**Solar carport with car charging**

**Who and why**
- Operators of staff and customer car parks want covered places that make power and charge cars.
- Middle-priced product, 150 a year.

**Space**
- Four cars side by side, in two pairs. At least 4.3 m free width for each pair and 2.1 m free height.
- Nothing stands on the ground within 3 m of the driving lane, so that cars turn in and doors open.
- Plot 12 m long and 6.5 m deep; total height at most 3.8 m.
- At least 4.5 m of depth under cover.

**Power and light**
- At least 5.5 kWp of solar power, fed into the site's 400 V three-phase, 16 A connection.
- Two cars charge at once through type 2 plugs, at least 18 kW each, from a separate 400 V, 63 A feed.
- Parked charging cables hang at least 0.2 m above the paving.
- Daylight reaches the places; lamps come on by themselves at dusk.

**Loads and weather**
- Snow: 1.0 kN/m² on the roof.
- Rain: 0.03 l/s per m², led to the ground at the supports.
- A broken roof panel must not fall on people.
- Load-bearing steel lasts 25 years outdoors without recoating.
- Electrical enclosures to IP54. Their doors lock, open at least 100°, and stay open against 150 N at the lock.

**Site**
- Others cast the concrete footings and bring both power cables and one earth electrode up through the ground. Fault current up to 6 kA.
- Supports may end up 5 mm out of place along the row.
- A small lorry crane does the lifting: no lift above 500 kg.

Processes and suppliers are open.

# The design

**Keeping the first three metres free**

The roof covers about 10.5 × 5.05 m, so 1.0 kN/m² of snow is 53 kN. The brief bars supports from the front 3 m, which makes this a cantilever. I use three frames 5250 mm apart, so that each pair of cars has a bay to itself.

The middle frame is the worst. It carries 5.25 m of roof: 5.25 kN/m of snow and about 3.35 kN/m of dead weight, 8.6 kN/m in all.

One post per frame looks cheapest. With its foot behind the 3 m line it stands at about 3.3 m. If snow lies only ahead of it, the head joint and the foot must pass about 28.6 + 13.1 = 42 kN·m. An HEA 180 then bends at about 150 MPa before any safety factor or wind, and the head needs a haunch. Two posts, at 3600 and 4900 mm, turn that moment into a push and a pull. The rafter's 43 kN acts about 2.4 m ahead of the rear post, so the front post is pressed with 43 × 2.4 / 1.3 = 80 kN and the rear one pulled with 36 kN, or 40 kN if snow lies only ahead of the front post. Plain bolted heads can carry that: four M16 bolts take 10 kN each before prying, and even grade A4-50 yields only at about 33 kN.

The rafter is an HEA 240. Over the front post it sees 8.6 × 3.6² / 2 = 56 kN·m, which is 87 MPa in the full section and about 100 MPa where bolt holes weaken a flange. S235 yields at 235 MPa. Both posts stand on one 360 × 1800 × 20 mm plate with eight M20 wedge anchors. The four round the rear post share its pull, at most about 12 kN each before prying.

**A roof made of its own panels**

Framed modules above a sheet roof would keep rain out, but the places would be dark and I would buy two coverings. I let glass-glass modules be the roof. Each is 950 × 1580 mm: two heat-strengthened panes of 3.3 mm with cells and PVB foil between them. The cells cover two thirds of a pane and the rest lets daylight through. Even if a module spanned one way over 920 mm and the foil carried no shear, each pane would see about 34 MPa under 1.18 kPa, against about 70 MPa for heat-strengthened glass, or 45 when snow lies for weeks. The back pane's hole lies 95 mm from a supported edge, where even trebled stress stays below the 34.

Five across, three rows and two bays give 30 modules of 210 Wp. Glazing them overhead would be slow, and one bay's roof in one piece weighs about 1260 kg. So each row of a bay is a welded cassette, glazed in the factory: about 265 kg of steel, 138 kg of modules and some rubber and strips, 420 kg together. Its cross beams are 80 × 160 × 4 mm tubes. One carries about 1.3 kN/m over 5.1 m, which gives 4.2 kN·m, 56 MPa and 9 mm of sag.

The panes lie on EPDM on all four edges. Aluminium cover strips clamp them along the slope, and steel stops hold their low corners. Four M16 bolts on each side fix a cassette to its rafters, through slots 31 mm long that let a frame stand 7 mm out of place.

**Water between the rows**

I could seal the rows flush with silicone, but that puts long site-made joints across cassettes that never line up exactly. Instead the first two rows each drip into a cross gutter under the gap below them, and the third drips into a rear gutter. Side gutters carry the water down the slope to four drain boxes under the rear gutter. Each gutter laps outside and under the one that feeds it. The roof falls at 7°, or 616 mm over its length.

Each outlet drains 13 m², or 0.4 l/s. Its 52 mm bore passes that with about 13 mm of water standing over its rim. The outlets are loose and sit in slots, because a pipe fixed to a post won't meet a box fixed to the roof exactly.

Sliding snow pushes down the slope with 26.5 kN × sin 7° = 3.2 kN a bay. Five brackets behind each rear fascia stop it, at about 105 MPa.

**Power down one post, cars behind one bay**

Each bay is one string of 15 modules: 405 V open, about 460 V when cold. A single string of 30 would pass 800 V, above the 600 V arresters, and one shaded bay would drag down the other. The cables run in trays and through the beams to the left frame. There a cabinet holds fuses, isolator and arresters, with a bought 6 kW inverter beside it.

The charger could stand between the posts of the middle frame, but its door would then open into a parked car. I put it behind the middle of the right bay, as a pedestal 680 mm wide, with a door in front and a removable cover behind. Two cars are offered 31 A each, so the 63 A feed holds. Spring reels carry the cables. The door's seal pushes back with about 350 N over 2.2 m of height, so the lock drives a cam and two rods.

**Making and putting it up**

At 150 a year I avoid tooling where I can. Posts, rafters, cross beams and rails are sawn stock, drilled where needed and hot-dip galvanised, all but the rafters after welding; the hollow beams have vent holes for the zinc. Fascias, gutters and enclosures are laser cut, folded and powder coated. Glazing gaskets and cover strips are extruded. A few shapes that sheet and bar can't give earn their own tools: lamp reflectors and plug holsters are moulded, lamp heads gravity die cast, and the pedestal's hood is vacuum formed. Inverter, switchgear, display, locks, reels and connectors are bought.

On site the supports are plumbed and anchored, and the rafters bolted on. Cassettes follow, then lamps, gutters from the front down, cladding and downpipes with their outlets, and last the rear fascia. Then come inverter, cabinet and pedestal.

**Against the brief**

*Space.* Free width is met: 4.84 m in the left bay, past the cabinet's knob, and 4.89 m in the right. Free height is met: 2.39 m under the rafters' rear ends, and the downpipes' necks are back inside the posts' outline by 2.11 m. The front is met: the base plates begin 3.35 m back. The plot is met: 10.86 × 5.6 m, and 3.45 m high. Cover is met, with 5.0 m.

*Power and light.* Solar power is met with 6.3 kWp, and the inverter's 8.7 A suits the 16 A connection. Charging is met: 31 A is 21.5 kW each. The parked cables should hang about 0.25 m up, to be tested. Daylight is met through the clear third of each pane. A dusk switch starts the lamps; their brightness is to be tested.

*Loads and weather.* Snow is met for steel and glass by the sums above; the anchors' 12 kN, with prying added, must still be checked against their approval and the footing. Rain capacity is met; tightness waits for a hose test. The foil should hold a broken pane, but with both panes broken a module of toughened glass goes limp. So the panes are heat-strengthened: they break into large pieces that keep a module stiffer, and bear about 70 MPa, or 45 under lasting snow, against the 34 above. Whether a module with both panes broken stays up still needs a test. Steel life is met for frames and cassettes: their thinnest load-bearing walls are 4 mm and take about 70 µm of zinc, 35 years at 2 µm a year; the 3 mm bracket that holds the cabinet's panel to the front post takes about 55 µm, 27 years. It is met for the bolts: 25 years take 50 µm of zinc and common plating has about 10, so they, their nuts and the tapped bars in the cassettes are A4 stainless steel like the anchors, greased so that the threads don't seize. It is met for the rear fascias, the pedestal, the cabinet and the panel that carries it: they are stainless steel under their powder, and so don't depend on it. A zinc bath would warp thin sheet, and with it the seats of the pedestal's seals. IP54 is to be tested. The doors lock and open 120°. At 150 N each stay takes about 1 kN, and I estimate that the weaker one buckles near 1.9 kN, to be tested.

*Site.* The 5 mm is met by the slots and the lift by 420 kg. The breakers are rated for the 6 kA fault current; the main switches, arresters and other devices ahead of them are still to be checked together with the feeds' own fuses. Cost is not costed, so a middle price isn't shown until parts and hours are priced.

Some weak spots stay open. Wind uplift isn't worked out here and must be, site by site. Glazing strips, cassette bolts, post heads and anchors must be shown to hold the roof down, which may take larger footings. The cross gutters lie level and will hold some water and dirt; they need a fall, or an operator who agrees to clean them. The cabinet opens into the left parking place, and the buyer has yet to say whether that can be cleared for service. About 4.3 m of charging cable hangs outside the pedestal, so a car with its socket toward the lane must park the other way round; if the buyer won't have that, the cables must be longer. The screen's middle is 1.84 m up, too high for a wheelchair user: screen, card reader and buttons must come lower. Roof wiring stays live in daylight, and the DC arresters are out of circuit while the isolator is open, so the roof side needs arresters of its own. A sign on the cabinet's door warns that the cables from the roof stay live when the isolator is open.

**A roof not yet fit to stand under**

Two things hold up the release, because people could be hurt. A module with both panes broken must pass its test. And safety in wind is missed: the uplift at each site has yet to be worked out, and what strips, bolts, post heads, anchors and footings need to hold against it. The model that follows has no sizes set for wind.

design.py (build123d, millimetres) builds the pieces and their assembly, and ends with product, the parts list, where each made piece names the folder of its shop programs. Its other words: bodies: what moves as one, the first standing still; joins: how the copies of a body hold; joints: a tree, each at 0 in the pose drawn; stops: copies that meet at the end of a range; loops: pins that close a linkage; followers: pushed along until they touch; cables: drawn only; order: each copy with the way it comes from, and how far; show: about six seconds of the product at work; stands: false if it is held, hung or bolted down; mounted: what a wall, door or bench holds; carries: the load of its use; yearly: how many are made in a year; spec: the ratings, loads, sizes and flows of such a product; tools: tool points with their payload; harnesses: wires and cables with their ends, holds and runs, cut to length. Part 1 of 6:

FILE: design.py
"""Cantilever solar carport: two bays, 30 glass-glass modules, string cabinet and charging pedestal."""

from collections import namedtuple
from itertools import count, cycle
from math import acos, atan2, cos, degrees, hypot, radians, sin, sqrt, tan

from build123d import *


# ---------------------------------------------------------------- sizes
# Roof axes: x along the row, v down the slope from the front edge, w up from the rafters' top.
BAYS, BAY = 2, 5250
HEIGHT = 3450
PITCH = 7
ROWS, ROW_PITCH = 3, 1685
ROOF_L = ROWS * ROW_PITCH
FASCIA_H, FASCIA_T = 220, 2
ROOF_Z = HEIGHT - FASCIA_H * cos(radians(PITCH))
CLEAR = {3: 3.4, 4: 4.5, 5: 5.5, 6: 6.6, 8: 9, 10: 11, 12: 14, 16: 18, 20: 22}  # clearance holes
ROOF_SCREW_D, SITE_HOLE = 5, 9  # M5, with five turns in the cassettes' walls, and its holes in long folded sheets
TRIM_R, GUTTER_R, CHANNEL_R = 8, 10, 5  # inside radii of the long folds

# Supports and rafters
POST_W, POST_D, POST_WEB, POST_FLANGE = 180, 171, 6, 9.5  # HEA 180, with sharp roots
RAFTER_W, RAFTER_H, RAFTER_WEB, RAFTER_FLANGE = 240, 230, 7.5, 12  # HEA 240, with sharp roots
FRONT_POST_Y, REAR_POST_Y = 3600, 4900
BASE_Y = (FRONT_POST_Y + REAR_POST_Y) / 2
BASE_W, BASE_L, BASE_T = 360, 1800, 20
ANCHORS = [(x, y) for y in (-855, -360, 360, 855) for x in (-150, 150)]
ANCHOR_H = 50
ANCHOR_L = 215
CAP_W, CAP_L, CAP_T = 200, 176, 15
CAP_BOLTS = [(x, v) for v in (-38, 38) for x in (-50, 50)]
WEB_HOLES, WEB_HOLE_PITCH, WEB_HOLE_D = 11, 495, 20
HANGER_V = (345, 1275, 1425)  # pairs of spare holes in the lower flange

# Cassettes: x from the middle of the bay, v from the front beam's front face
CASSETTE_W, CASSETTE_L = BAY - 2 * FASCIA_T, 1550
ROW_V = [FASCIA_T + row * ROW_PITCH for row in range(ROWS)]
BEAM_W, BEAM_H, BEAM_T = 80, 160, 4
SPAN = CASSETTE_L - 2 * BEAM_W
COLUMNS, RAIL_PITCH = 5, 970
RAIL_W, RAIL_H, RAIL_T = 80, 40, 4
RAIL_X = [(k - COLUMNS / 2) * RAIL_PITCH for k in range(COLUMNS + 1)]
MODULE_X = [x + RAIL_PITCH / 2 for x in RAIL_X[:-1]]
ZINC_VENT_D = 20
SIDE_T, SIDE_FOOT, SIDE_LIP = 4, 116, 30
SIDE_TOP = CASSETTE_W / 2 - RAIL_X[-1] - RAIL_W / 2
SEAT_BOLT_X, SEAT_BOLT_V = 70, (-600, -200, 200, 600)
SEAT_SLOT = (31, 17)  # a frame may stand 7 off its place along the row
NUT_BAR_W, NUT_BAR_T, NUT_BAR_L = 40, 16, 1250
LIFT_X, LIFT_V = 40, (-500, 500)  # for four eye bolts M12, under the parapets
TRIM_SCREW_X = [(k - 2.5) * 900 for k in range(6)]
REAR_SCREW_X = [(k - 1.5) * 1500 for k in range(4)]

# Modules and glazing
MODULE_W, MODULE_L, GLASS_T, INTERLAYER_T, CELL_T = 950, 1580, 3.3, 1.4, 0.2
MODULE_T = 2 * GLASS_T + INTERLAYER_T
FOIL_T = (INTERLAYER_T - CELL_T) / 2  # what lamination leaves on each face of the cells
MODULE_V = 808
CELL, CELLS_X, CELLS_V, CELL_PITCH_X, CELL_PITCH_V, CELL_SHIFT = 158, 5, 8, 170, 178, 28
CELL_CORNER = 9
RIBBON_W, RIBBONS, RIBBON_PITCH, BUS_W, BUS_GAP = 1.2, 3, 52, 5, 8
RIBBON_HOLE_D, TAB_PITCH = 22, 7  # the bus ribbons' way to the junction box
JUNCTION_W, JUNCTION_L, JUNCTION_H, JUNCTION_V = 110, 40, 18, -695
JUNCTION_GLAND_X, PV_CABLE_D, PV_PLUG_D = 67, 6, 19
WAY_X, WAY_D, WAY_BORE, WAY_LIP = 40, 40, 32, 2  # the cables' way down the roof, through the cross beams' ends
TRAY_W, TRAY_H, TRAY_T, TRAY_UNDER = 80, 30, 3, 62
ROW_TRAY_L, SIDE_TRAY_L, SIDE_TRAY_V = 4900, 900, 690
LANES_OUT, LANE_PITCH, ROW_TIE_X, SIDE_TIE_X, TRAY_HOLE_D = 30, 18, 2320, 425, 6  # a tray's two lanes, and the holes for their ties
BED_T, GLASS_PLAY = 8, 3
GLASS_W = BEAM_H + BED_T
LIP_X, LIP_H, LIP_ROOT, LIP_TIP, LIP_SQUEEZE = (17, 25), 3, 3, 1, 1.2  # the gaskets' lips, from a rail's middle
TOP_GASKET_W, TOP_GASKET_T = 56, 4
STRIP_W, STRIP_T, STRIP_H, STRIP_GROOVE = 64, 4, 20, 20
STRIP_SCREW_V = (-630, -210, 210, 630)
HEAD_BED, HEAD_RIB = 30, 10
FOOT_BED_V, FOOT_BED_W, FOOT_BASE, FOOT_DRIP, FOOT_BASE_T, FOOT_WEEP_D = 1536, 12, 15, 20, 2, 20  # the bed on the low beam
BED_ENDS = (HEAD_BED - MODULE_L / 2, FOOT_BED_V - FOOT_BASE - MODULE_V)
STOP_W, STOP_T, STOP_H, STOP_FOOT, STOP_FOOT_W, PAD_T, PAD_H = 80, 4, 36, 20, 146, 3, 20

# Fascia
FASCIA_JOINT, FASCIA_RETURN = 2, 55
REAR_RETURN, REAR_RETURN_L = 35, 4540  # it leaves room for a hand over the gutter's outlets
ARM_X = [k * 1100 for k in range(-2, 3)]  # the rear fascia's brackets
ARM_W, ARM_T, ARM_H, ARM_UNDER, ARM_SCREW_W = 60, 6, 67, 140, 195
PARAPET_W, PARAPET_FOOT, PARAPET_SCREW_X, PARAPET_SCREW_V = 125, 32, 143, (-400, 400)

# Drainage: x from the nearest frame
GUTTER_T, GUTTER_W, GUTTER_H, GUTTER_LIP = 1.5, 180, 103, 30
GUTTER_L = BAY - RAFTER_W - 20
GUTTER_V = [v + (CASSETTE_L + ROW_PITCH) / 2 for v in ROW_V[:-1]]
GUTTER_SCREW_V = (ROW_PITCH - CASSETTE_L + BEAM_W) / 2
RUN_X, RUN_W, RUN_TOP, RUN_GAP = 280, 120, -GUTTER_R - GUTTER_T, 6
LAP_GAP = 0.5  # at a lap's walls, for coats and sealant
# Each gutter laps outside and under the one that feeds it
FRONT_DEPTH, UPPER_DEPTH, MIDDLE_DEPTH, LOWER_DEPTH, BOX_DEPTH = (GUTTER_H + k * GUTTER_T for k in range(5))
SPIGOT_W, INLET_W = (RUN_W + s * 2 * (GUTTER_T + LAP_GAP) for s in (-1, 1))
SPIGOT_H, SPIGOT_L = 80, 50
LAP_SCREW_V, LAP_SCREW_H = 28, 60
EAVES_V = ROW_V[-1] + CASSETTE_L
EAVES_W = ROOF_L - FASCIA_T - EAVES_V
EAVES_FRONT_H, EAVES_REAR_H, EAVES_SCREW_W, REAR_SCREW_W, EAVES_OUTLET = 125, 90, 110, 75, (150, 98, 15)
BOX_X, BOX_W, BOX_L, BOX_H = 255, 190, 185, 200
BOX_V = ROOF_L - FASCIA_T - BOX_L
PIPE_D, PIPE_T, PIPE_R, PIPE_BEND, PIPE_END = 60, 2, 90, 65, 90
PIPE_X, PIPE_Y = (POST_WEB + PIPE_D) / 2, REAR_POST_Y + 30
SHOE_Z, OUTLET_D, OUTLET_L, OUTLET_GAP = 105, 55, 42, 5
OUTLET_SLOT, OUTLET_FLANGE = (79, 67), (120, 90, 20)  # an outlet follows its pipe 10 along the row and 4 across it, each way
CLIP_W, CLIP_T, CLIP_FOOT, CLIP_BOLT_Y, CLIP_WRAP, CLIP_Z = 25, 2, 72, -55, 135, (400, 1300)
CLIP_GAP, CLIP_HEEL = 1, 4  # the foot stands on its heel, so that the bolt draws the saddle onto the pipe

# Spotlights: y and z from the pivot
LIGHT_ROW = 1
LIGHT_X = (-2125, 0, 2125)
LIGHT_PANEL_L, LIGHT_PANEL_H, LIGHT_PANEL_SCREW_W = 5000, 118, 105
LIGHT_PANEL_SCREW_X = (RAIL_X[0], LIGHT_X[0] / 2, LIGHT_X[-1] / 2, RAIL_X[-1])
LIGHT_TILT, PIVOT_OUT, PIVOT_W = 50, 57, 24
HEAD_W, HEAD_H, HEAD_BACK, HEAD_FRONT, HEAD_WALL, HEAD_FLOOR, HEAD_DRAFT = 88, 96, 15, 67, 5, 6, 1
HEAD_R, HEAD_SEAT, FRICTION_T = 6, 41.5, 3
SPOT_FACE_D, PIVOT_TAP = 16, 9
YOKE_T, YOKE_LOW, YOKE_HIGH = 3, -31, 73
LAMP_BOX_W, LAMP_BOX_D, LAMP_BOX_H, LAMP_SCREW_X = 82, 42, 40, 27
LAMP_WAY_D, LAMP_WAY_BORE, LAMP_WAY_RIM, LAMP_WAY_LIP, LIGHT_CABLE_D = 24, 20, 28, 2.5, 7  # the grommet behind each light
LAMP_BOX_Z = YOKE_HIGH - LAMP_BOX_H / 2
DRAW_HOLE_D, DRAW_HOLE_X = 50, 65  # beside each light, behind the panel
LAMP_ROOM_W, LAMP_ROOM_D, LAMP_CLAMP_X, LAMP_CLAMP_Z = 34, 24, 5, 4  # the terminal box's chamber
LAMP_NOSE_X, LAMP_NOSE_Y, LAMP_NOSE_H, LAMP_GRIP_X, LAMP_LEAD_D = 32, -33, 8, 25, 3.4  # where the head's lead enters it
LENS_T, LENS_RIM, LENS_PLAY = 3, 2.5, 0.6
LENS_SEAT = (HEAD_W - 2 * LENS_RIM, HEAD_H - 2 * LENS_RIM, 4)
LED_BOARD_W, LED_BOARD_H, BOARD_T, GROMMET_D, GROMMET_PRESS = 62, 72, 1.6, 8, 0.8
LED_PAD, LED_SCREWS = (56, 68, 8), [(0, -28), (0, 28)]
LED_X, LED_Y, LED_GAP = 17, 21, 1  # the four LEDs, and the reflector's height over their board
REFLECTOR_T, REFLECTOR_WEB, REFLECTOR_MOUTH, REFLECTOR_THROAT = 1.5, 5, (34, 38, 2), (6, 6, 2)

# Mounting panel between the left posts
PANEL_X, PANEL_T, PANEL_H, PANEL_Z = -22, 3, 755, 1890
PANEL_LAP_Y, PANEL_LAP, PANEL_BOLT_Z, PANEL_BOLT_X = 3870, 80, (-320, 0, 320), -40
BRACKET_BOLT_Z, BRACKET_BOLT_X, PANEL_EDGE = (-300, 0, 300), -55, 20
MOUNT_W, MOUNT_T, MOUNT_L, MOUNT_Y, MOUNT_Z, MOUNT_PITCH = 40, 10, 860, 4330, 1960, 490
CHANNEL_X, CHANNEL_W, CHANNEL_D, CHANNEL_T, CHANNEL_L, CHANNEL_Z = 33, 100, 50, 2, 2240, 1235
CHANNEL_SCREW_Z, TIE_PITCH, TIE_SLOT = (-1000, 0, 1000), 12, (4, 10, 1)
STRING_TIE_Z, LIGHT_TIE_Z = (1050, 765, 480), (880, 680, 480)
CONDUIT_D, CONDUIT_T, CONDUIT_L, CONDUIT_OUT = 25, 1.5, 1515, 8  # EN 61386-21; the grid cable's, in the channel's corner and clear of the post's weld
CONDUIT_Y = REAR_POST_Y - (POST_D + CONDUIT_D) / 2 - CHANNEL_T - CONDUIT_OUT
BAND_W, BAND_T, LUGS_T, BUSH_T, BUSH_L = 20, 1.5, 4, 2, 15  # its saddles and its bush
SKIRT_X, SKIRT_Y, SKIRT_Z, SKIRT_T, SKIRT_GAP = 170, (3888, 4760), 1518, 2, 3  # the cable cover under cabinet and inverter
SKIRT_POSTS, SKIRT_NOTCH_Z, SKIRT_NOTCH = [(3912, 1560), (4735, 1635)], 1565, (70, 24, 10)
VENTS, VENT_PITCH, VENT, VENT_X = 20, 16, (100, 8, 3), 45  # in its floor, for the inverter's fins
EARTH_Y, EARTH_Z, EARTH_BOSS_D, EARTH_BOSS_H, LUG_T = -35, (1680, 280), 20, 25, 2.4  # the post's earth bolts, for cabinet and electrode
EARTH_WAY_X, EARTH_WAY_D = 32, 22  # the earthing conductor's hole in the base plate

# Doors, hinges and locks. Enclosure axes: x from the middle, y back from the door's face, z from the underside.
DOOR_GAP, DOOR_SWING, FRAME_T, FRAME_W = 3.3, 120, 2, 40
SEAL_T, SEAL_W, SEAL_R, SEAL_INSET = 5, 12, 5, 8  # soft EPDM foam, about 4 kPa when squeezed
HINGE_OUT, HINGE_R, HINGE_H, HINGE_FOOT, HINGE_PIN, HINGE_BORE, HINGE_PLAY = 8, 7, 20, 17, 6, 6.2, 2
LOCK_INSET, LOCK_D, LOCK_FLATS, LOCK_SHAFT, LOCK_SQUARE = 70, 22, 20, 12, 8
CAM_T, CAM_W, CAM_REACH, CAM_RAMP, CAM_LEAD = 6, 38, 42, 18, 5
WING_L, HANDLE_L = 44, 100  # the cabinet's knob and the pedestal's T-handle
ROD_W, ROD_T, ROD_THROW, ROD_LAP, ROD_LEAD, ROD_GUIDE = 18, 8, 31, 26, 6.5, 56  # the pedestal's lock rods; lap and guide from the tip
ROD_PIN_D, ROD_SHOULDER, ROD_THREAD, CRANK_W, GUIDE_D, GUIDE_TAP, KEEPER_W = 8, 8, 7, 22, 20, 18, 30
ROD_SEAT_T, ROD_SEAT_L = 7.6, 24  # the rods are ground to this under their screws' heads, which leaves 0.4 of end play
SHOULDER_SCREW = {8: (6, 13, 5.5, 4), 12: (10, 18, 9, 6)}  # by the shoulder's diameter: thread, head, its height and key
# A door's stay: its pins from the hinges, its section, its two shoulder screws, the bars that they stand in, and the catch's collar
Stay = namedtuple("Stay", "door_x body_x w t pin shoulder thread bar_w tap collar_d collar_h rim_d eye_l")
CABINET_STAY = Stay(door_x=-110, body_x=-280, w=18, t=5, pin=8, shoulder=6, thread=11, bar_w=12, tap=18, collar_d=13, collar_h=4, rim_d=20, eye_l=20)
CHARGER_STAY = Stay(door_x=-180, body_x=-300, w=24, t=8, pin=12, shoulder=10, thread=16, bar_w=20, tap=24, collar_d=18, collar_h=4, rim_d=28, eye_l=26)
STAY_PLAY, STAY_BAR_H, STAY_DROP, STAY_EYE_WALL, COLLAR_RIM_T, SHIM_T = 0.4, 40, 3, 6, 2, 1
GASKET_T, GASKET_GAP, STUD_STOP_D = 2, 1.3, 10  # self-adhesive foam gaskets, free and squeezed, and the flanges that stop them
GLAND_PLAY, STUD_L, STUD_FLANGE_D, STUD_FLANGE_T, RING_T, TIE_EDGE = 0.4, 12, 16, 2, 1, 7

# DIN rail TS 35 x 7.5 and modular devices to DIN 43880
DIN_W, DIN_H, DIN_T, DIN_TROUGH, DIN_SLOT_PITCH, DIN_L = 35, 7.5, 1, 27, 25, 375
DIN_SCREW_X = (-175, 175)
POLE, DEVICE_H, DEVICE_SHOULDER, DEVICE_NOSE, NOSE_H, TERMINAL_Y = 17.8, 90, 44, 62, 45, -20
TERMINAL_W, TERMINAL_H, CLAMP_MOUTH = 12, 60, (9, 7)
TOGGLE_W, TOGGLE_HUB, TOGGLE_L, TOGGLE_T, TOGGLE_Y, TOGGLE_THROW = 64, 14, 18, 5, -60, 60  # a main switch's handle
REAR_TIER_Y, FRONT_TIER_Y, SIGNAL_X = -6, -34, 3  # further rows of clamps, and the pair for a coil or bus

# String cabinet and inverter, on the panel's inner face
CABINET_W, CABINET_H, CABINET_D, CABINET_T, CABINET_DOOR_D = 500, 600, 210, 1.5, 20
CABINET_Y, CABINET_Z = 4505, MOUNT_Z - CABINET_H / 2
CABINET_BODY_Y = CABINET_DOOR_D + DOOR_GAP + FRAME_T
CABINET_BOLTS = [(x, (CABINET_H + s * MOUNT_PITCH) / 2) for s in (-1, 1) for x in (-140, 140)]
FRONT_GLANDS, REAR_GLANDS = ([(-185 + k * 45, y) for k in range(n)] for y, n in ((95, 5), (150, 6)))
CABINET_GLANDS = {16: FRONT_GLANDS + REAR_GLANDS, 25: [(95, 150), (160, 150)]}
CABINET_BREATHER, CABINET_HINGE_Z = (195, 100), (100, CABINET_H - 100)
SIGN_W, SIGN_H, SIGN_T, SIGN_Z = 200, 100, 1, 450
CABINET_STUD_Y, CABINET_STUD_Z, CABINET_DOOR_STUD = 85, (230, 300), (150, 480)  # earth studs
PLATE_W, PLATE_H, PLATE_T, BOSS_D, BOSS_H = 400, 500, 4, 16, 16
PLATE_SCREWS = [(x, z) for z in (-235, 235) for x in (-180, 180)]
CABINET_RAIL_Z, PLATE_TIE_Z = (175, 30, -115), (85, -75)
GUARD_W, GUARD_H, GUARD_T, GUARD_OUT, GUARD_Z = 390, 420, 3, 55, 30
GUARD_POSTS = [(x, z) for z in (-168, 212) for x in (-185, 185)]
INVERTER_W, INVERTER_H, INVERTER_D, INVERTER_EAR_T, INVERTER_Y = 330, 440, 170, 3, 4060
INVERTER_BOLTS = [(x, s * MOUNT_PITCH / 2) for s in (-1, 1) for x in (-120, 120)]
INVERTER_DC_X, INVERTER_AC_X, INVERTER_PORT_Y = (-120, -85, -40, -5), 100, -110
INVERTER_EARTH, INVERTER_TAP = (0, -150), 14

# Charging pedestal
CHARGER_X, CHARGER_Y = 1.5 * BAY, 5170
CHARGER_W, CHARGER_D, CHARGER_H, CHARGER_R, CHARGER_T, CHARGER_DOOR_D = 680, 350, 2245, 40, 2, 50
CHARGER_IN = CHARGER_W - 2 * CHARGER_T
CHARGER_SIDE_D = CHARGER_D - 2 * (CHARGER_DOOR_D + DOOR_GAP)
PLINTH_T, PLINTH_DUCT, PLINTH_ANCHOR_H, PLINTH_ANCHOR_L = BASE_T, (160, 110, 20), 40, 130
PLINTH_ANCHORS = [(x, y) for y in (-70, 70) for x in (-250, 250)]
GLAND_PLATE, GLAND_PLATE_T, FLOOR_GASKET_T, BOND_GLAND_X, FEED_CABLE_D, FEED_TAIL = (220, 170, 10), 3, 3, 60, 27, 1000
FLOOR_SCREWS, FLOOR_SHOULDER, FLOOR_TAP = [(x, y) for y in (-70, 70) for x in (-95, 95)], 5, 16  # the shoulders set that gasket's squeeze
DOOR_Z0, DOOR_Z1 = PLINTH_T + 5, CHARGER_H - 5
RAIN_W, RAIN_T, RAIN_R, RAIN_GAP, RAIN_BUTT = 15, 1.5, 60, 6, 1  # the rain channel round each opening, and its room in the door's rim
DEEP_SEAL_T, DEEP_SEAL_W, DEEP_SEAL_SQUEEZE = 15, 20, 4.2  # of the same soft foam: 350 N in all
JOINT_D = RAIN_W + DEEP_SEAL_T - DEEP_SEAL_SQUEEZE
SEAL_SEAT_Y = CHARGER_DOOR_D + DOOR_GAP - JOINT_D
HOOD_FRONT_H, HOOD_SLOPE, HOOD_EDGE_R, HOOD_T, HOOD_DRAFT, HOOD_GAP = 45, 18, 15, 3, 1, 0.5
HOOD_LUG_H, HOOD_LUG_T, HOOD_SCREW_Y, HOOD_SCREW_Z = 20, 6, 108, 11
EYE_FOOT, EYE_Z, EYE_R, EYE_HOLE, EYE_T = 120, 42, 26, 25, 6  # lifting lugs under the hood
FACE_W, FACE_H, FACE_T, FACE_Z, FACE_LAND = 436, 505, 2, 1758, 25
FACE_STUDS = [(i * 102.5, k * 119) for k in range(-2, 3) for i in range(-2, 3) if 2 in (abs(i), abs(k))]
SCREEN_W, SCREEN_H, SCREEN_Z, SCREEN_EAR_T = 302, 250, 85, 3
SCREEN_D, READER_D, BUTTON_L, SOCKET, SOCKET_D = 40, 35, 40, (17, 12), 7  # depths behind the panel, and a four-way socket
SCREEN_STUDS = [(x, z) for z in (-100, 100) for x in (-175, 175)]
SCREEN_FLANGE, SCREEN_SOCKETS = (SCREEN_W + 70, SCREEN_H + 20, 4), [(120, -105), (50, -105)]
READER_X, READER_Z, READER_CUT, READER_SCREW_X = 48, -148, (170, 55), 97
BUTTON_X, BUTTON_Z = {"Stop": -100, "Start": -165}, -158
BUTTON_D, BUTTON_HOLE, BUTTON_TRAVEL = 22, 22.5, 4  # 22 mm device
STATUS_W, STATUS_H, STATUS_Z = 290, 14, 2160
NAME_W, NAME_H, NAME_T, NAME_Z = 170, 40, 1.5, 2040
HOLSTER_X, HOLSTER_Z, HOLSTER_W, HOLSTER_POCKET, HOLSTER_D, HOLSTER_T, HOLSTER_SOCKET = 105, 965, 200, 168, 55, 3, 38
HOLSTER_R, POCKET_DRAFT, SOCKET_DRAFT, NOSE_PLAY = 20, 3, 0.6, 0.5
FUNNEL_D, FUNNEL_ANGLE = 8, 30  # the socket's lead-in
CATCH_Z, CATCH_D, CATCH_L, CATCH_CORE, CATCH_BOSS_D, CATCH_BOSS_H = 14, 12, 22, 10.3, 18.6, 18  # a ball plunger M12, from the socket's floor
BALL_D, BALL_OUT, BALL_STROKE, RECESS, RECESS_D = 8, 2.2, 2.5, (10, 7), 1.5  # its ball, in the connector's locking recess
HOLSTER_CUT = (HOLSTER_POCKET + 2, HOLSTER_POCKET + 2, HOLSTER_R)
HOLSTER_SCREWS = [(x, z) for z in (-90, 90) for x in (-90, 90)]
NOSE_D, NOSE_FLAT = 63, 24.5  # shell of a type 2 car connector, IEC 62196-2
CATCH_Y, CATCH_AT = NOSE_FLAT - RECESS_D + BALL_OUT, (0, CATCH_Z - HOLSTER_D - HOLSTER_SOCKET)
GRIP_START, GRIP_R, GRIP_BEND, GRIP_TAIL = 70, 90, 60, 80
REEL_Z, DOME_D, DOME_H, CORD_DROP, CORD_OUT, REEL_SCREW_Y = 2160, 110, 36, 20, 42, 40
REEL_D, REEL_T, REEL_DROP, REEL_LUG_R, REEL_SCREW_L = 130, 30, 72, 8, 50
POT_DROP, POT_FLOOR_D, POT_MOUTH_D, POT_FLANGE_D, POT_T, POT_R, POT_STUD, WEEP_D = 58, 168, 172, 220, 1.5, 3, 101, 8  # a reel's wet room
SADDLE_Z, SADDLE_H, CHARGE_CABLE_D = 2005, 58, 22
CORD_TRAVEL = 900  # of the reel's metre
CHARGER_GLAND_Z, CHARGER_LOCK_Z, CHARGER_HINGE_Z = 550, 850, (260, 1130, 2000)
COVER_X = 308
COVER_SCREWS = [(s * COVER_X, z) for z in (250, 1125, 2000) for s in (-1, 1)]
HOOK_Z, HOOK_T, HOOK_L, HOOK_H, HOOK_THROAT, HOOK_LIP, HOOK_FOOT = 2100, 4, JOINT_D + 13, 16, JOINT_D + 5, 4, 35
BOW_Z, BOW_W, BOW_D, BOW_R, BOW_LEG = 1000, 400, 12, 24, 24  # the rear cover's handle
COVER_BOSS_D, COVER_SPIGOT_D, COVER_SPIGOT_L, COVER_HOLE = 12, 9, 5, 9.3
GEAR_PLATE_W, GEAR_PLATE_H, GEAR_PLATE_Z, BEARER_Y, BEARER_H, BEARER_T = 500, 1000, 1300, 282, 40, 8
GEAR_SCREW_X, BEARER_Z, CHARGER_RAIL_Z = 230, 440, (180, 20, -140, -300)
DUCT_X, DUCT_W, DUCT_D, DUCT_L, DUCT_T, DUCT_PITCH, DUCT_SCREW_Z, DUCT_LIP, DUCT_BARB = 210, 30, 60, 520, 1.5, 20, 245, 3, 0.5
CHARGER_STUD_Y, CHARGER_STUD_Z, CHARGER_DOOR_STUD, COVER_STUD = 130, (620, 850, 400, 120), (240, 1100), (-200, 400)  # earth studs
BODY_TIE_Z, DOOR_TIE_Z = 1690, 1230  # where the loom crosses to the door
LOOM_TIE_X, DOOR_LOOM_Z, FEED_TIE_Z = 160, 470, -480  # ties on the pedestal's plate
CONTROLLER_W, CONTROLLER_H, CONTROLLER_Z, CONTROLLER_OUT = 160, 100, 370, 10
CONTROLLER_SCREWS = [(x, y) for y in (-44, 44) for x in (-74, 74)]
GEAR_GUARD_W, GEAR_GUARD_H, GEAR_GUARD_Z = 384, 710, -30
GEAR_GUARD_POSTS = [(x, z) for z in (-370, 310) for x in (-182, 182)]
DOOR_SWITCH_X, DOOR_SWITCH_Z, DOOR_SWITCH, DOOR_SWITCH_D = -308, 1770, (20, 44, 3), 45
DOOR_SWITCH_SCREWS, DOOR_SWITCH_TAP = [(0, -16), (0, 16)], 8
PLUNGER_D, PLUNGER_IN, PLUNGER_RANGE = 7, 32, (-2, 6)


def roof_z(y, w):
    """Height of the roof plane w above the point y of the floor."""
    return ROOF_Z - y * tan(radians(PITCH)) + w / cos(radians(PITCH))


def roof_v(y, w):
    """How far down the slope that point lies."""
    return (y - w * sin(radians(PITCH))) / cos(radians(PITCH))


CAP_UNDER = -RAFTER_H - CAP_T
CAP_V = [roof_v(y, CAP_UNDER) for y in (FRONT_POST_Y, REAR_POST_Y)]
OUTLET_V, OUTLET_Z = roof_v(PIPE_Y, -BOX_H), roof_z(PIPE_Y, -BOX_H)
PIPE_TOP = OUTLET_Z - OUTLET_GAP
PIPE_SLANT = (BOX_X - PIPE_X - 2 * PIPE_R * (1 - cos(radians(PIPE_BEND)))) / sin(radians(PIPE_BEND))
PIPE_FALL = PIPE_TOP - SHOE_Z - PIPE_END - 3 * PIPE_R * sin(radians(PIPE_BEND)) - (PIPE_SLANT + PIPE_END) * cos(radians(PIPE_BEND))
PIPE_LEGS = [(-PIPE_BEND, PIPE_SLANT), (PIPE_BEND, PIPE_FALL), (PIPE_BEND, PIPE_END)]
RUN_ENDS = [(GUTTER_V[0] + GUTTER_W / 2, GUTTER_V[1] - GUTTER_W / 2), (GUTTER_V[1] + GUTTER_W / 2, BOX_V)]
PARAPET_SCREWS = [v + CASSETTE_L / 2 + step for v in ROW_V for step in PARAPET_SCREW_V]
SEAT_BOLTS = [v + CASSETTE_L / 2 + step for v in ROW_V for step in SEAT_BOLT_V]
LOW, MID = Align.MIN, Align.CENTER


# ---------------------------------------------------------------- sketches and features that pieces share
def folded(plane, line, t, radius=None):
    """Section of folded sheet. line is one face, with sharp corners; the metal lies to its left. radius is one for all folds, or one for each."""
    radii, line = radius if isinstance(radius, tuple) else (radius or t,) * len(line), [Vector(p) for p in line]
    ways = [(b - a).normalized() for a, b in zip(line, line[1:])]
    lefts = [Vector(-way.Y, way.X) for way in ways]
    other = [p + (a + b) * (t / (1 + a.dot(b))) for p, a, b in zip(line, lefts[:1] + lefts, lefts + lefts[-1:])]
    with BuildSketch(plane) as section:
        Polygon(*line, *other[::-1], align=None)
        for k, (a, b, r) in enumerate(zip(ways, ways[1:], radii), 1):
            outside, inside = (line[k], other[k]) if a.cross(b).Z > 0 else (other[k], line[k])
            fillet(section.vertices().sort_by_distance(inside)[0], r)
            fillet(section.vertices().sort_by_distance(outside)[0], r + t)
    return section.sketch


def trough(plane, width, floor, rim, t, radius=None):
    """Section of a folded U of that outside width, from its floor's outer face to its rim."""
    line = [(-width / 2, rim), (-width / 2, floor), (width / 2, floor), (width / 2, rim)]
    return folded(plane, line if rim > floor else line[::-1], t, radius)


def oblongs(plane, spots, width, height, radius=0):
    with BuildSketch(plane) as outline:
        with Locations(*spots):
            RectangleRounded(width, height, radius) if radius else Rectangle(width, height)
    return outline.sketch


def oblong(plane, width, height, radius=0, at=(0, 0)):
    return oblongs(plane, [at], width, height, radius)


def discs(plane, spots, d):
    with BuildSketch(plane) as outline:
        with Locations(*spots):
            Circle(d / 2)
    return outline.sketch


def disc(plane, d, at=(0, 0)):
    return discs(plane, [at], d)


def polygon(plane, *corners):
    turning = sum(a[0] * b[1] - a[1] * b[0] for a, b in zip(corners, corners[1:] + corners[:1]))
    with BuildSketch(plane) as outline:
        Polygon(*(corners if turning > 0 else corners[::-1]), align=None)
    return outline.sketch


def hexagon(plane, flats):
    with BuildSketch(plane) as outline:
        RegularPolygon(flats / 2, 6, major_radius=False)
    return outline.sketch


def h_section(plane, width, depth, web, flange):
    with BuildSketch(plane) as section:
        Rectangle(width, depth)
        Rectangle(width, depth - 2 * flange, mode=Mode.SUBTRACT)
        Rectangle(web, depth)
    return section.sketch


def ring(plane, width, height, wall, outer_r, inner_r):
    """A rectangular tube's section, a frame or a gasket."""
    with BuildSketch(plane) as section:
        RectangleRounded(width, height, outer_r) if outer_r else Rectangle(width, height)
        RectangleRounded(width - 2 * wall, height - 2 * wall, inner_r, mode=Mode.SUBTRACT)
    return section.sketch


def pocket(outline, depth):
    """Cuts the outline into the piece that is being built, against its plane's normal."""
    extrude(outline, -depth, mode=Mode.SUBTRACT)


def drill(plane, spots, d, depth):
    pocket(discs(plane, spots, d), depth)


def top(z=0):
    """The plane at z that looks up; its axes are x and y."""
    return Plane.XY.offset(z)


def front(y=0):
    """The plane at y that looks to -y; its axes are x and z."""
    return Plane.XZ.offset(-y)


def side(x=0):
    """The plane at x that looks to +x; its axes are y and z."""
    return Plane.YZ.offset(x)


CENTRE = [(0, 0)]


# ---------------------------------------------------------------- supports and rafters
def make_base_plate():
    with BuildPart() as plate:
        extrude(oblong(top(), BASE_W, BASE_L, 5), BASE_T)
        drill(top(BASE_T), ANCHORS, CLEAR[20], BASE_T)
        drill(top(BASE_T), [(0, CONDUIT_Y - BASE_Y)], CONDUIT_D + 3, BASE_T)
        drill(top(BASE_T), [(EARTH_WAY_X, REAR_POST_Y + EARTH_Y - BASE_Y)], EARTH_WAY_D, BASE_T)
    return plate.part


def post_length(y):
    return roof_z(y, CAP_UNDER) - BASE_T


def post(y):
    """A post from the base plate's top, sawn to the roof's pitch."""
    length = post_length(y)
    with BuildPart() as column:
        extrude(h_section(top(), POST_W, POST_D, POST_WEB, POST_FLANGE), length + POST_D)
        split(bisect_by=Plane(Location((0, 0, length), (-PITCH, 0, 0))), keep=Keep.BOTTOM)
    return column.part


def make_front_post():
    return post(FRONT_POST_Y)


def make_rear_post():
    with BuildPart() as column:
        add(post(REAR_POST_Y))
        drill(side(POST_WEB / 2), [(PIPE_Y - REAR_POST_Y + CLIP_BOLT_Y, z - BASE_T) for z in CLIP_Z], CLEAR[8], POST_WEB)
    return column.part


def make_panel_front_post():
    with BuildPart() as column:
        add(make_front_post())
        drill(front(POST_D / 2 - POST_FLANGE), [(BRACKET_BOLT_X, PANEL_Z + z - BASE_T) for z in BRACKET_BOLT_Z], CLEAR[8], POST_FLANGE)
    return column.part


def make_panel_rear_post():
    with BuildPart() as column:
        add(make_rear_post())
        drill(front(-POST_D / 2), [(PANEL_BOLT_X, PANEL_Z + z - BASE_T) for z in PANEL_BOLT_Z], 8, POST_FLANGE)  # M8
        drill(front(-POST_D / 2), [(CHANNEL_X, CHANNEL_Z + z - BASE_T) for z in CHANNEL_SCREW_Z], 6, POST_FLANGE)  # M6
    return column.part


def tapped_boss(outside, height, thread):
    with BuildPart() as boss:
        extrude(disc(top(), outside), height)
        Hole(thread / 2)
    return boss.part


def make_earth_boss():
    return tapped_boss(EARTH_BOSS_D, EARTH_BOSS_H, 8)


def make_cap_plate():
    with BuildPart() as plate:
        extrude(oblong(top(), CAP_W, CAP_L, 5), CAP_T)
        drill(top(CAP_T), CAP_BOLTS, CLEAR[16], CAP_T)
    return plate.part


def make_rafter():
    """In roof axes, but for w, which counts from the middle of the web."""
    web_holes = [(ROOF_L / 2 + (k - WEB_HOLES // 2) * WEB_HOLE_PITCH, 0) for k in range(WEB_HOLES)]
    lower_flange = top(RAFTER_FLANGE - RAFTER_H / 2)
    with BuildPart() as beam:
        extrude(h_section(front(), RAFTER_W, RAFTER_H, RAFTER_WEB, RAFTER_FLANGE), -ROOF_L)
        drill(side(RAFTER_WEB / 2), web_holes, WEB_HOLE_D, RAFTER_WEB)
        drill(top(RAFTER_H / 2), [(s * SEAT_BOLT_X, v) for s in (-1, 1) for v in SEAT_BOLTS], CLEAR[16], RAFTER_FLANGE)
        drill(lower_flange, [(x, cap + v) for cap in CAP_V for x, v in CAP_BOLTS], CLEAR[16], RAFTER_FLANGE)
        drill(lower_flange, [(s * SEAT_BOLT_X, v) for s in (-1, 1) for v in HANGER_V], CLEAR[16], RAFTER_FLANGE)
    return beam.part


# ---------------------------------------------------------------- cassettes
def beam_tube():
    """A cross beam about its own axis. The rails meet its -y face, where they vent into it in the zinc bath."""
    with BuildPart() as tube:
        extrude(ring(side(), BEAM_W, BEAM_H, BEAM_T, 2 * BEAM_T, BEAM_T), CASSETTE_W / 2, both=True)
        drill(front(-BEAM_W / 2), [(x, (BEAM_H - RAIL_H) / 2) for x in RAIL_X], ZINC_VENT_D, BEAM_T)
    return tube.part


def make_front_beam():
    with BuildPart() as beam:
        add(beam_tube())
        drill(top(BEAM_T - BEAM_H / 2), [(x, 0) for x in TRIM_SCREW_X], ROOF_SCREW_D, BEAM_T)  # for fascia or gutter
    return beam.part


def make_head_beam():
    """The upper beam of the second and third row. It lies turned end for end, which brings its cable way to the left."""
    with BuildPart() as beam:
        add(make_front_beam())
        drill(front(-BEAM_W / 2), [(BAY / 2 - WAY_X, 0)], WAY_D, BEAM_W)
    return beam.part


def make_cross_beam():
    with BuildPart() as beam:
        add(make_front_beam())
        drill(front(-BEAM_W / 2), [(WAY_X - BAY / 2, 0)], WAY_D, BEAM_W)
    return beam.part


def make_light_beam():
    """The cross beam that carries the spotlights, and their cable inside it."""
    face, lamp_z = front(-BEAM_W / 2), PIVOT_W + LAMP_BOX_Z - BEAM_H / 2
    with BuildPart() as beam:
        add(make_cross_beam())
        drill(face, [(x, LIGHT_PANEL_SCREW_W - BEAM_H / 2) for x in LIGHT_PANEL_SCREW_X], ROOF_SCREW_D, BEAM_T)
        drill(face, [(x + s * LAMP_SCREW_X, lamp_z) for x in LIGHT_X for s in (-1, 1)], ROOF_SCREW_D, BEAM_T)
        drill(face, [(x, lamp_z) for x in LIGHT_X], LAMP_WAY_D, BEAM_T)
        drill(face, [(x - DRAW_HOLE_X, lamp_z) for x in LIGHT_X], DRAW_HOLE_D, BEAM_T)
    return beam.part


def make_eaves_beam():
    with BuildPart() as beam:
        add(beam_tube())
        drill(front(BEAM_W / 2 - BEAM_T), [(x, EAVES_SCREW_W - BEAM_H / 2) for x in REAR_SCREW_X], ROOF_SCREW_D, BEAM_T)  # for the rear gutter
    return beam.part


def make_side_beam():
    """A folded channel, open toward the bay (+x); its lip is welded to the edge rail."""
    with BuildPart() as beam:
        extrude(folded(front(), [(SIDE_TOP, BEAM_H - SIDE_LIP), (SIDE_TOP, BEAM_H), (0, BEAM_H), (0, 0), (SIDE_FOOT, 0)], SIDE_T), SPAN / 2, both=True)
        with BuildSketch():
            with Locations(*[(SEAT_BOLT_X - FASCIA_T, v) for v in SEAT_BOLT_V]):
                SlotOverall(*SEAT_SLOT)
        extrude(amount=SIDE_T, mode=Mode.SUBTRACT)
        drill(top(BEAM_H), [(LIFT_X, v) for v in LIFT_V], CLEAR[12], SIDE_T)
        drill(top(BEAM_H), [(PARAPET_SCREW_X - FASCIA_T, v) for v in PARAPET_SCREW_V], ROOF_SCREW_D, SIDE_T)
    return beam.part


def make_nut_bar():
    """Lies in a side beam and takes its four bolts, which are then tightened from below alone."""
    with BuildPart() as bar:
        extrude(oblong(top(), NUT_BAR_W, NUT_BAR_L), NUT_BAR_T)
        drill(top(NUT_BAR_T), [(0, v) for v in SEAT_BOLT_V], 16, NUT_BAR_T)  # M16
    return bar.part


def make_glazing_rail():
    with BuildPart() as rail:
        extrude(ring(front(), RAIL_W, RAIL_H, RAIL_T, 2 * RAIL_T, RAIL_T), SPAN / 2, both=True)
        drill(top(RAIL_H / 2), [(0, MODULE_V - CASSETTE_L / 2 + v) for v in STRIP_SCREW_V], ROOF_SCREW_D, RAIL_T)
    return rail.part


def tray(length, tie_x):
    """An angle about its heel. Its toe is welded to a beam, and the cables lie between the two."""
    holes = [(s * tie_x, TRAY_W - LANES_OUT + k * LANE_PITCH) for s in (-1, 1) for k in (-1, 0, 1)]
    with BuildPart() as angle:
        extrude(polygon(side(), (0, 0), (TRAY_W, 0), (TRAY_W, TRAY_T), (TRAY_T, TRAY_T), (TRAY_T, TRAY_H), (0, TRAY_H)), length / 2, both=True)
        drill(top(TRAY_T), holes, TRAY_HOLE_D, TRAY_T)
    return angle.part


def make_row_tray():
    return tray(ROW_TRAY_L, ROW_TIE_X)


def make_side_tray():
    return tray(SIDE_TRAY_L, SIDE_TIE_X)


def wall_grommet(hole_d, rim_d, rim_t, bores, bore_d):
    """z = 0 is the beam's outer face."""
    hole, rim = hole_d / 2, rim_d / 2
    with BuildPart() as grommet:
        revolve(polygon(front(), (0, rim_t), (rim, rim_t), (rim, 0), (hole, 0), (hole, -BEAM_T),
                        (hole + WAY_LIP / 2, -BEAM_T), (hole - WAY_LIP, -BEAM_T - WAY_LIP), (0, -BEAM_T - WAY_LIP)), Axis.Z)
        drill(top(rim_t), bores, bore_d, rim_t + BEAM_T + WAY_LIP)
    return grommet.part


def make_beam_grommet():
    return wall_grommet(WAY_D, WAY_D + 4 * WAY_LIP, WAY_LIP, CENTRE, WAY_BORE)


def cable_seal(*sides):
    """Grips and seals a light's cables; the bracket squeezes its rim by a fifth, which shuts the terminal box."""
    return wall_grommet(LAMP_WAY_D, LAMP_WAY_RIM, LAMP_WAY_LIP, [(s * LAMP_CLAMP_X, 0) for s in sides], LIGHT_CABLE_D - 0.5)


def make_lamp_grommet():
    return cable_seal(-1, 1)


def make_end_grommet():
    return cable_seal(-1)


STOP_REACH = MODULE_V + MODULE_L / 2 - CASSETTE_L + PAD_T + STOP_T


def make_glass_stop():
    """Holds the low corners of two modules; its foot is welded flat on the beam."""
    with BuildPart() as stop:
        extrude(folded(side(), [(STOP_T, -STOP_FOOT), (STOP_T, 0), (STOP_REACH, 0), (STOP_REACH, STOP_H)], STOP_T), STOP_W / 2, both=True)
    return stop.part


def make_fascia_bracket():
    """Reaches from the eaves beam over the gutter. The rear fascia stops sliding snow: 0.68 kN on each bracket and its screw, and 105 MPa in the arm."""
    with BuildPart() as bracket:
        extrude(folded(side(), [(0, 0), (EAVES_W, 0), (EAVES_W, ARM_H)], ARM_T), ARM_W / 2, both=True)
        drill(front(EAVES_W - ARM_T), [(0, ARM_SCREW_W - ARM_UNDER)], ROOF_SCREW_D, ARM_T)
    return bracket.part


def make_stop_pad():
    with BuildPart() as pad:
        extrude(oblong(top(), STOP_W, PAD_H), PAD_T)
    return pad.part


def lip(x, root, tip):
    """The corners of a gasket's lip, from +x to -x."""
    return [(x + LIP_ROOT / 2, root), (x + LIP_TIP / 2, tip), (x - LIP_TIP / 2, tip), (x - LIP_ROOT / 2, root)]


def lips(root, tip):
    return [corner for x in LIP_X[::-1] for corner in lip(x, root, tip)]


def both_halves(half):
    return half + [(-x, z) for x, z in half[::-1]]


# Only the lips are squeezed, with about 1.7 kN a screw; the ribs between the panes meet and set how far.
BED_TIP, RIB_W, RIB_H = BED_T + LIP_SQUEEZE, RAIL_PITCH - MODULE_W - 2 * GLASS_PLAY, BED_T + MODULE_T
BED_ROOT, TOP_TIP = BED_TIP - LIP_H, -TOP_GASKET_T - LIP_SQUEEZE
TOP_ROOT = TOP_TIP + LIP_H
RIB_SIDE = [(0, BED_ROOT), *[(x, z) for z, x in lip(BED_T + GLASS_T / 2, 0, GLASS_PLAY + LIP_SQUEEZE / 2)[::-1]], (0, RIB_H)]  # its lip centres the pane
BED_HALF = [(RAIL_W / 2, 0), (RAIL_W / 2, BED_ROOT), *lips(BED_ROOT, BED_TIP), *[(RIB_W / 2 + x, z) for x, z in RIB_SIDE]]
RAIL_GASKET = both_halves(BED_HALF)
EDGE_GASKET = BED_HALF + [(-RAIL_W / 2, RIB_H), (-RAIL_W / 2, 0)]  # its outer half stands in for the glass
HEAD_GASKET = [(-HEAD_RIB, 0), (HEAD_BED, 0), (HEAD_BED, BED_ROOT), *lip(HEAD_BED - LIP_ROOT, BED_ROOT, BED_TIP),
               *[(x - GLASS_PLAY, z) for x, z in RIB_SIDE], (-HEAD_RIB, RIB_H)]  # about the glass's high edge
BED_STRIP = [(-FOOT_BASE, 0), (FOOT_DRIP, 0), (FOOT_DRIP, FOOT_BASE_T), *both_halves([(FOOT_BED_W / 2, FOOT_BASE_T), (FOOT_BED_W / 2, BED_T)]), (-FOOT_BASE, FOOT_BASE_T)]

STRIP_GASKET = both_halves([(TOP_GASKET_W / 2, 0), (TOP_GASKET_W / 2, TOP_ROOT), *lips(TOP_ROOT, TOP_TIP), (RIB_W / 2, TOP_ROOT), (RIB_W / 2, -TOP_GASKET_T)])
COVER_STRIP = both_halves([(STRIP_W / 2, 0), (STRIP_W / 2, STRIP_T), (STRIP_GROOVE / 2 + STRIP_T, STRIP_T), (STRIP_GROOVE / 2 + STRIP_T, STRIP_H),
                           (STRIP_GROOVE / 2, STRIP_H), (STRIP_GROOVE / 2, STRIP_T)])


def glazing_profile(section, start=-MODULE_L / 2, end=MODULE_L / 2):
    with BuildPart() as strip:
        extrude(polygon(front(end), *section), end - start)
        with Locations(*[(0, v) for v in STRIP_SCREW_V]):
            Hole(CLEAR[ROOF_SCREW_D] / 2)
    return strip.part


def make_rail_gasket():
    return glazing_profile(RAIL_GASKET, *BED_ENDS)


def make_edge_gasket():
    return glazing_profile(EDGE_GASKET, *BED_ENDS)


def make_strip_gasket():
    return glazing_profile(STRIP_GASKET)


def make_cover_strip():
    return glazing_profile(COVER_STRIP)


def make_head_gasket():
    with BuildPart() as gasket:
        extrude(polygon(side(), *HEAD_GASKET), RAIL_X[-1] + RAIL_W / 2, both=True)
    return gasket.part


def make_bed_strip():
    """Carries the panes' fourth edge on the low beam. A hole breaks its rib at each rail and under each pane, and lets seepage and dew on to the gutter."""
    with BuildPart() as strip:
        extrude(polygon(side(), *BED_STRIP), RAIL_X[-1] + RAIL_W / 2, both=True)
        drill(top(BED_T), [(x, 0) for x in RAIL_X + MODULE_X], FOOT_WEEP_D, BED_T)
    return strip.part


# ---------------------------------------------------------------- modules
def make_front_glass():
    with BuildPart() as glass:
        extrude(oblong(top(), MODULE_W, MODULE_L), GLASS_T)
    return glass.part


def make_back_glass():
    with BuildPart() as glass:
        add(make_front_glass())
        drill(top(GLASS_T), [(0, JUNCTION_V)], RIBBON_HOLE_D, GLASS_T)
    return glass.part


def bus_ribbon(*way):
    """A flat ribbon along those points, with square corners."""
    with BuildSketch() as ribbon:
        for (x0, v0), (x1, v1) in zip(way, way[1:]):
            with Locations(((x0 + x1) / 2, (v0 + v1) / 2)):
                Rectangle(abs(x1 - x0) + BUS_W, abs(v1 - v0) + BUS_W)
    return ribbon.sketch


def make_cell_matrix():
    """Five strings of eight cells in series. Both poles, and a tap for the two bypass diodes, pass through the back glass."""
    strings, half = [(k - (CELLS_X - 1) / 2) * CELL_PITCH_X for k in range(CELLS_X)], (RIBBONS - 1) / 2 * RIBBON_PITCH
    high, low = (CELL_SHIFT + s * ((CELLS_V - 1) / 2 * CELL_PITCH_V + CELL / 2 + BUS_GAP) for s in (-1, 1))
    margin = strings[-1] + CELL / 2 + BUS_GAP
    links = [[(a - half, v), (b + half, v)] for a, b, v in zip(strings, strings[1:], cycle((low, high)))]
    minus = [(strings[0] - half, high), (strings[0] + half, high), (strings[0] + half, JUNCTION_V), (-TAB_PITCH, JUNCTION_V)]
    plus = [(strings[-1] - half, low), (margin, low), (margin, JUNCTION_V), (TAB_PITCH, JUNCTION_V)]
    buses = [bus_ribbon(*way) for way in (*links, minus, plus, [(0, high), (0, JUNCTION_V)])]
    with BuildPart() as matrix:
        with BuildSketch() as cells:
            with Locations((0, CELL_SHIFT)), GridLocations(CELL_PITCH_X, CELL_PITCH_V, CELLS_X, CELLS_V):
                Rectangle(CELL, CELL)
            chamfer(cells.vertices(), CELL_CORNER)
            with Locations(*[(x, CELL_SHIFT) for x in strings]), GridLocations(RIBBON_PITCH, 0, RIBBONS, 1):
                Rectangle(RIBBON_W, low - high)
            add(buses)
        extrude(amount=CELL_T)
        extrude(oblongs(top(), [(k * TAB_PITCH, JUNCTION_V) for k in (-1, 0, 1)], BUS_W, 2 * CELL_T), -FOIL_T - GLASS_T)
    return matrix.part


def make_interlayer():
    """Two PVB foils of 0.63, fused round the cells. They bond the panes over their whole face, and hold a broken one."""
    with BuildPart() as foil:
        extrude(oblong(top(-FOIL_T), MODULE_W, MODULE_L), INTERLAYER_T)
        add(make_cell_matrix(), mode=Mode.SUBTRACT)
    return foil.part


def make_junction_box():
    with BuildPart() as box:
        extrude(oblong(top(), JUNCTION_W, JUNCTION_L, 4), -JUNCTION_H)
        extrude(disc(side(), 12, (0, -JUNCTION_H / 2)), JUNCTION_GLAND_X, both=True)  # the two leads' glands
    return box.part


# ---------------------------------------------------------------- fascia
RETURN_L, RELIEF_W = BAY - 2 * PARAPET_W - 4, 3


def end_fascia(line, length):
    """Its returns stop short of the rafters and parapets; flat ends close those."""
    reliefs = [(s * (length + RELIEF_W) / 2, w) for s in (-1, 1) for v, w in line if v]
    end_l = (BAY - FASCIA_JOINT - length) / 2
    with BuildPart() as sheet:
        extrude(folded(side(), line, FASCIA_T, TRIM_R), length / 2, both=True)
        extrude(oblongs(front(), [(s * (length + end_l) / 2, FASCIA_H / 2) for s in (-1, 1)], end_l, FASCIA_H), -FASCIA_T)
        pocket(oblongs(front(), reliefs, RELIEF_W, 2 * TRIM_R + 3 * FASCIA_T), FASCIA_T)
    return sheet.part


def make_front_fascia():
    with BuildPart() as sheet:
        add(end_fascia([(FASCIA_RETURN, FASCIA_H), (0, FASCIA_H), (0, -FASCIA_T), (FASCIA_RETURN, -FASCIA_T)], RETURN_L))
        drill(top(), [(x, FASCIA_T + BEAM_W / 2) for x in TRIM_SCREW_X], SITE_HOLE, FASCIA_T)
    return sheet.part


def make_rear_fascia():
    with BuildPart() as sheet:
        add(end_fascia([(REAR_RETURN, FASCIA_H), (0, FASCIA_H), (0, 0)], REAR_RETURN_L))
        drill(front(), [(x, ARM_SCREW_W) for x in ARM_X], SITE_HOLE, FASCIA_T)
        drill(front(), [(x, REAR_SCREW_W) for x in REAR_SCREW_X], CLEAR[5], FASCIA_T)
    return sheet.part


PARAPET = [(PARAPET_W + PARAPET_FOOT, BEAM_H + FASCIA_T), (PARAPET_W, BEAM_H + FASCIA_T), (PARAPET_W, FASCIA_H)]


def make_left_fascia():
    """Side face and parapet in one; its foot is screwed to the side beams."""
    with BuildPart() as sheet:
        extrude(folded(front(FASCIA_T), [*PARAPET, (0, FASCIA_H), (0, 0)], FASCIA_T, (GUTTER_R, GUTTER_R, TRIM_R)), 2 * FASCIA_T - ROOF_L)
        drill(top(BEAM_H + FASCIA_T), [(PARAPET_SCREW_X, v) for v in PARAPET_SCREWS], SITE_HOLE, FASCIA_T)
    return sheet.part


def make_right_fascia():
    with BuildPart() as sheet:
        mirror(make_left_fascia(), about=Plane.YZ)
    return sheet.part


def make_joint_cap():
    """Covers the joint between the bays, over the middle rafter."""
    with BuildPart() as sheet:
        extrude(folded(front(FASCIA_T), PARAPET + [(-x, w) for x, w in PARAPET[::-1]], FASCIA_T, GUTTER_R), 2 * FASCIA_T - ROOF_L)
        drill(top(BEAM_H + FASCIA_T), [(s * PARAPET_SCREW_X, v) for s in (-1, 1) for v in PARAPET_SCREWS], SITE_HOLE, FASCIA_T)
    return sheet.part


# ---------------------------------------------------------------- drainage
SHEET_SCREW_PILOT = 3.8
CROSS_GUTTERS = {"Front gutter": (FRONT_DEPTH, [1]), "Middle gutter": (MIDDLE_DEPTH, [-1, 1])}


def cross_gutter(depth, open_sides):
    """A hat channel under the gap between two cassettes, notched where the side gutters meet it."""
    half = [(GUTTER_W / 2, -depth), (GUTTER_W / 2, -GUTTER_T), (GUTTER_W / 2 + GUTTER_LIP, -GUTTER_T)]
    with BuildPart() as gutter:
        extrude(folded(side(), [(-v, w) for v, w in half[::-1]] + half, GUTTER_T, GUTTER_R), GUTTER_L / 2, both=True)
        for wall in open_sides:
            notches = [(s * (BAY / 2 - RUN_X), wall * GUTTER_W / 2) for s in (-1, 1)]
            pocket(oblongs(top(SPIGOT_H - depth), notches, SPIGOT_W if wall > 0 else INLET_W, 2 * (GUTTER_R + GUTTER_T)), SPIGOT_H)
        drill(top(), [(x, s * GUTTER_SCREW_V) for x in TRIM_SCREW_X for s in (-1, 1)], SITE_HOLE, GUTTER_T)
    return gutter.part


def make_front_gutter():
    return cross_gutter(*CROSS_GUTTERS["Front gutter"])


def make_middle_gutter():
    return cross_gutter(*CROSS_GUTTERS["Middle gutter"])


def gutter_plate(width, height):
    with BuildPart() as plate:
        extrude(oblong(side(), width, height, at=(0, height / 2)), GUTTER_T / 2, both=True)
        fillet(plate.edges().filter_by(Axis.X).group_by(Axis.Z)[0], GUTTER_R + GUTTER_T)
    return plate.part


def make_front_gutter_end():
    return gutter_plate(GUTTER_W, FRONT_DEPTH)


def make_middle_gutter_end():
    return gutter_plate(GUTTER_W, MIDDLE_DEPTH)
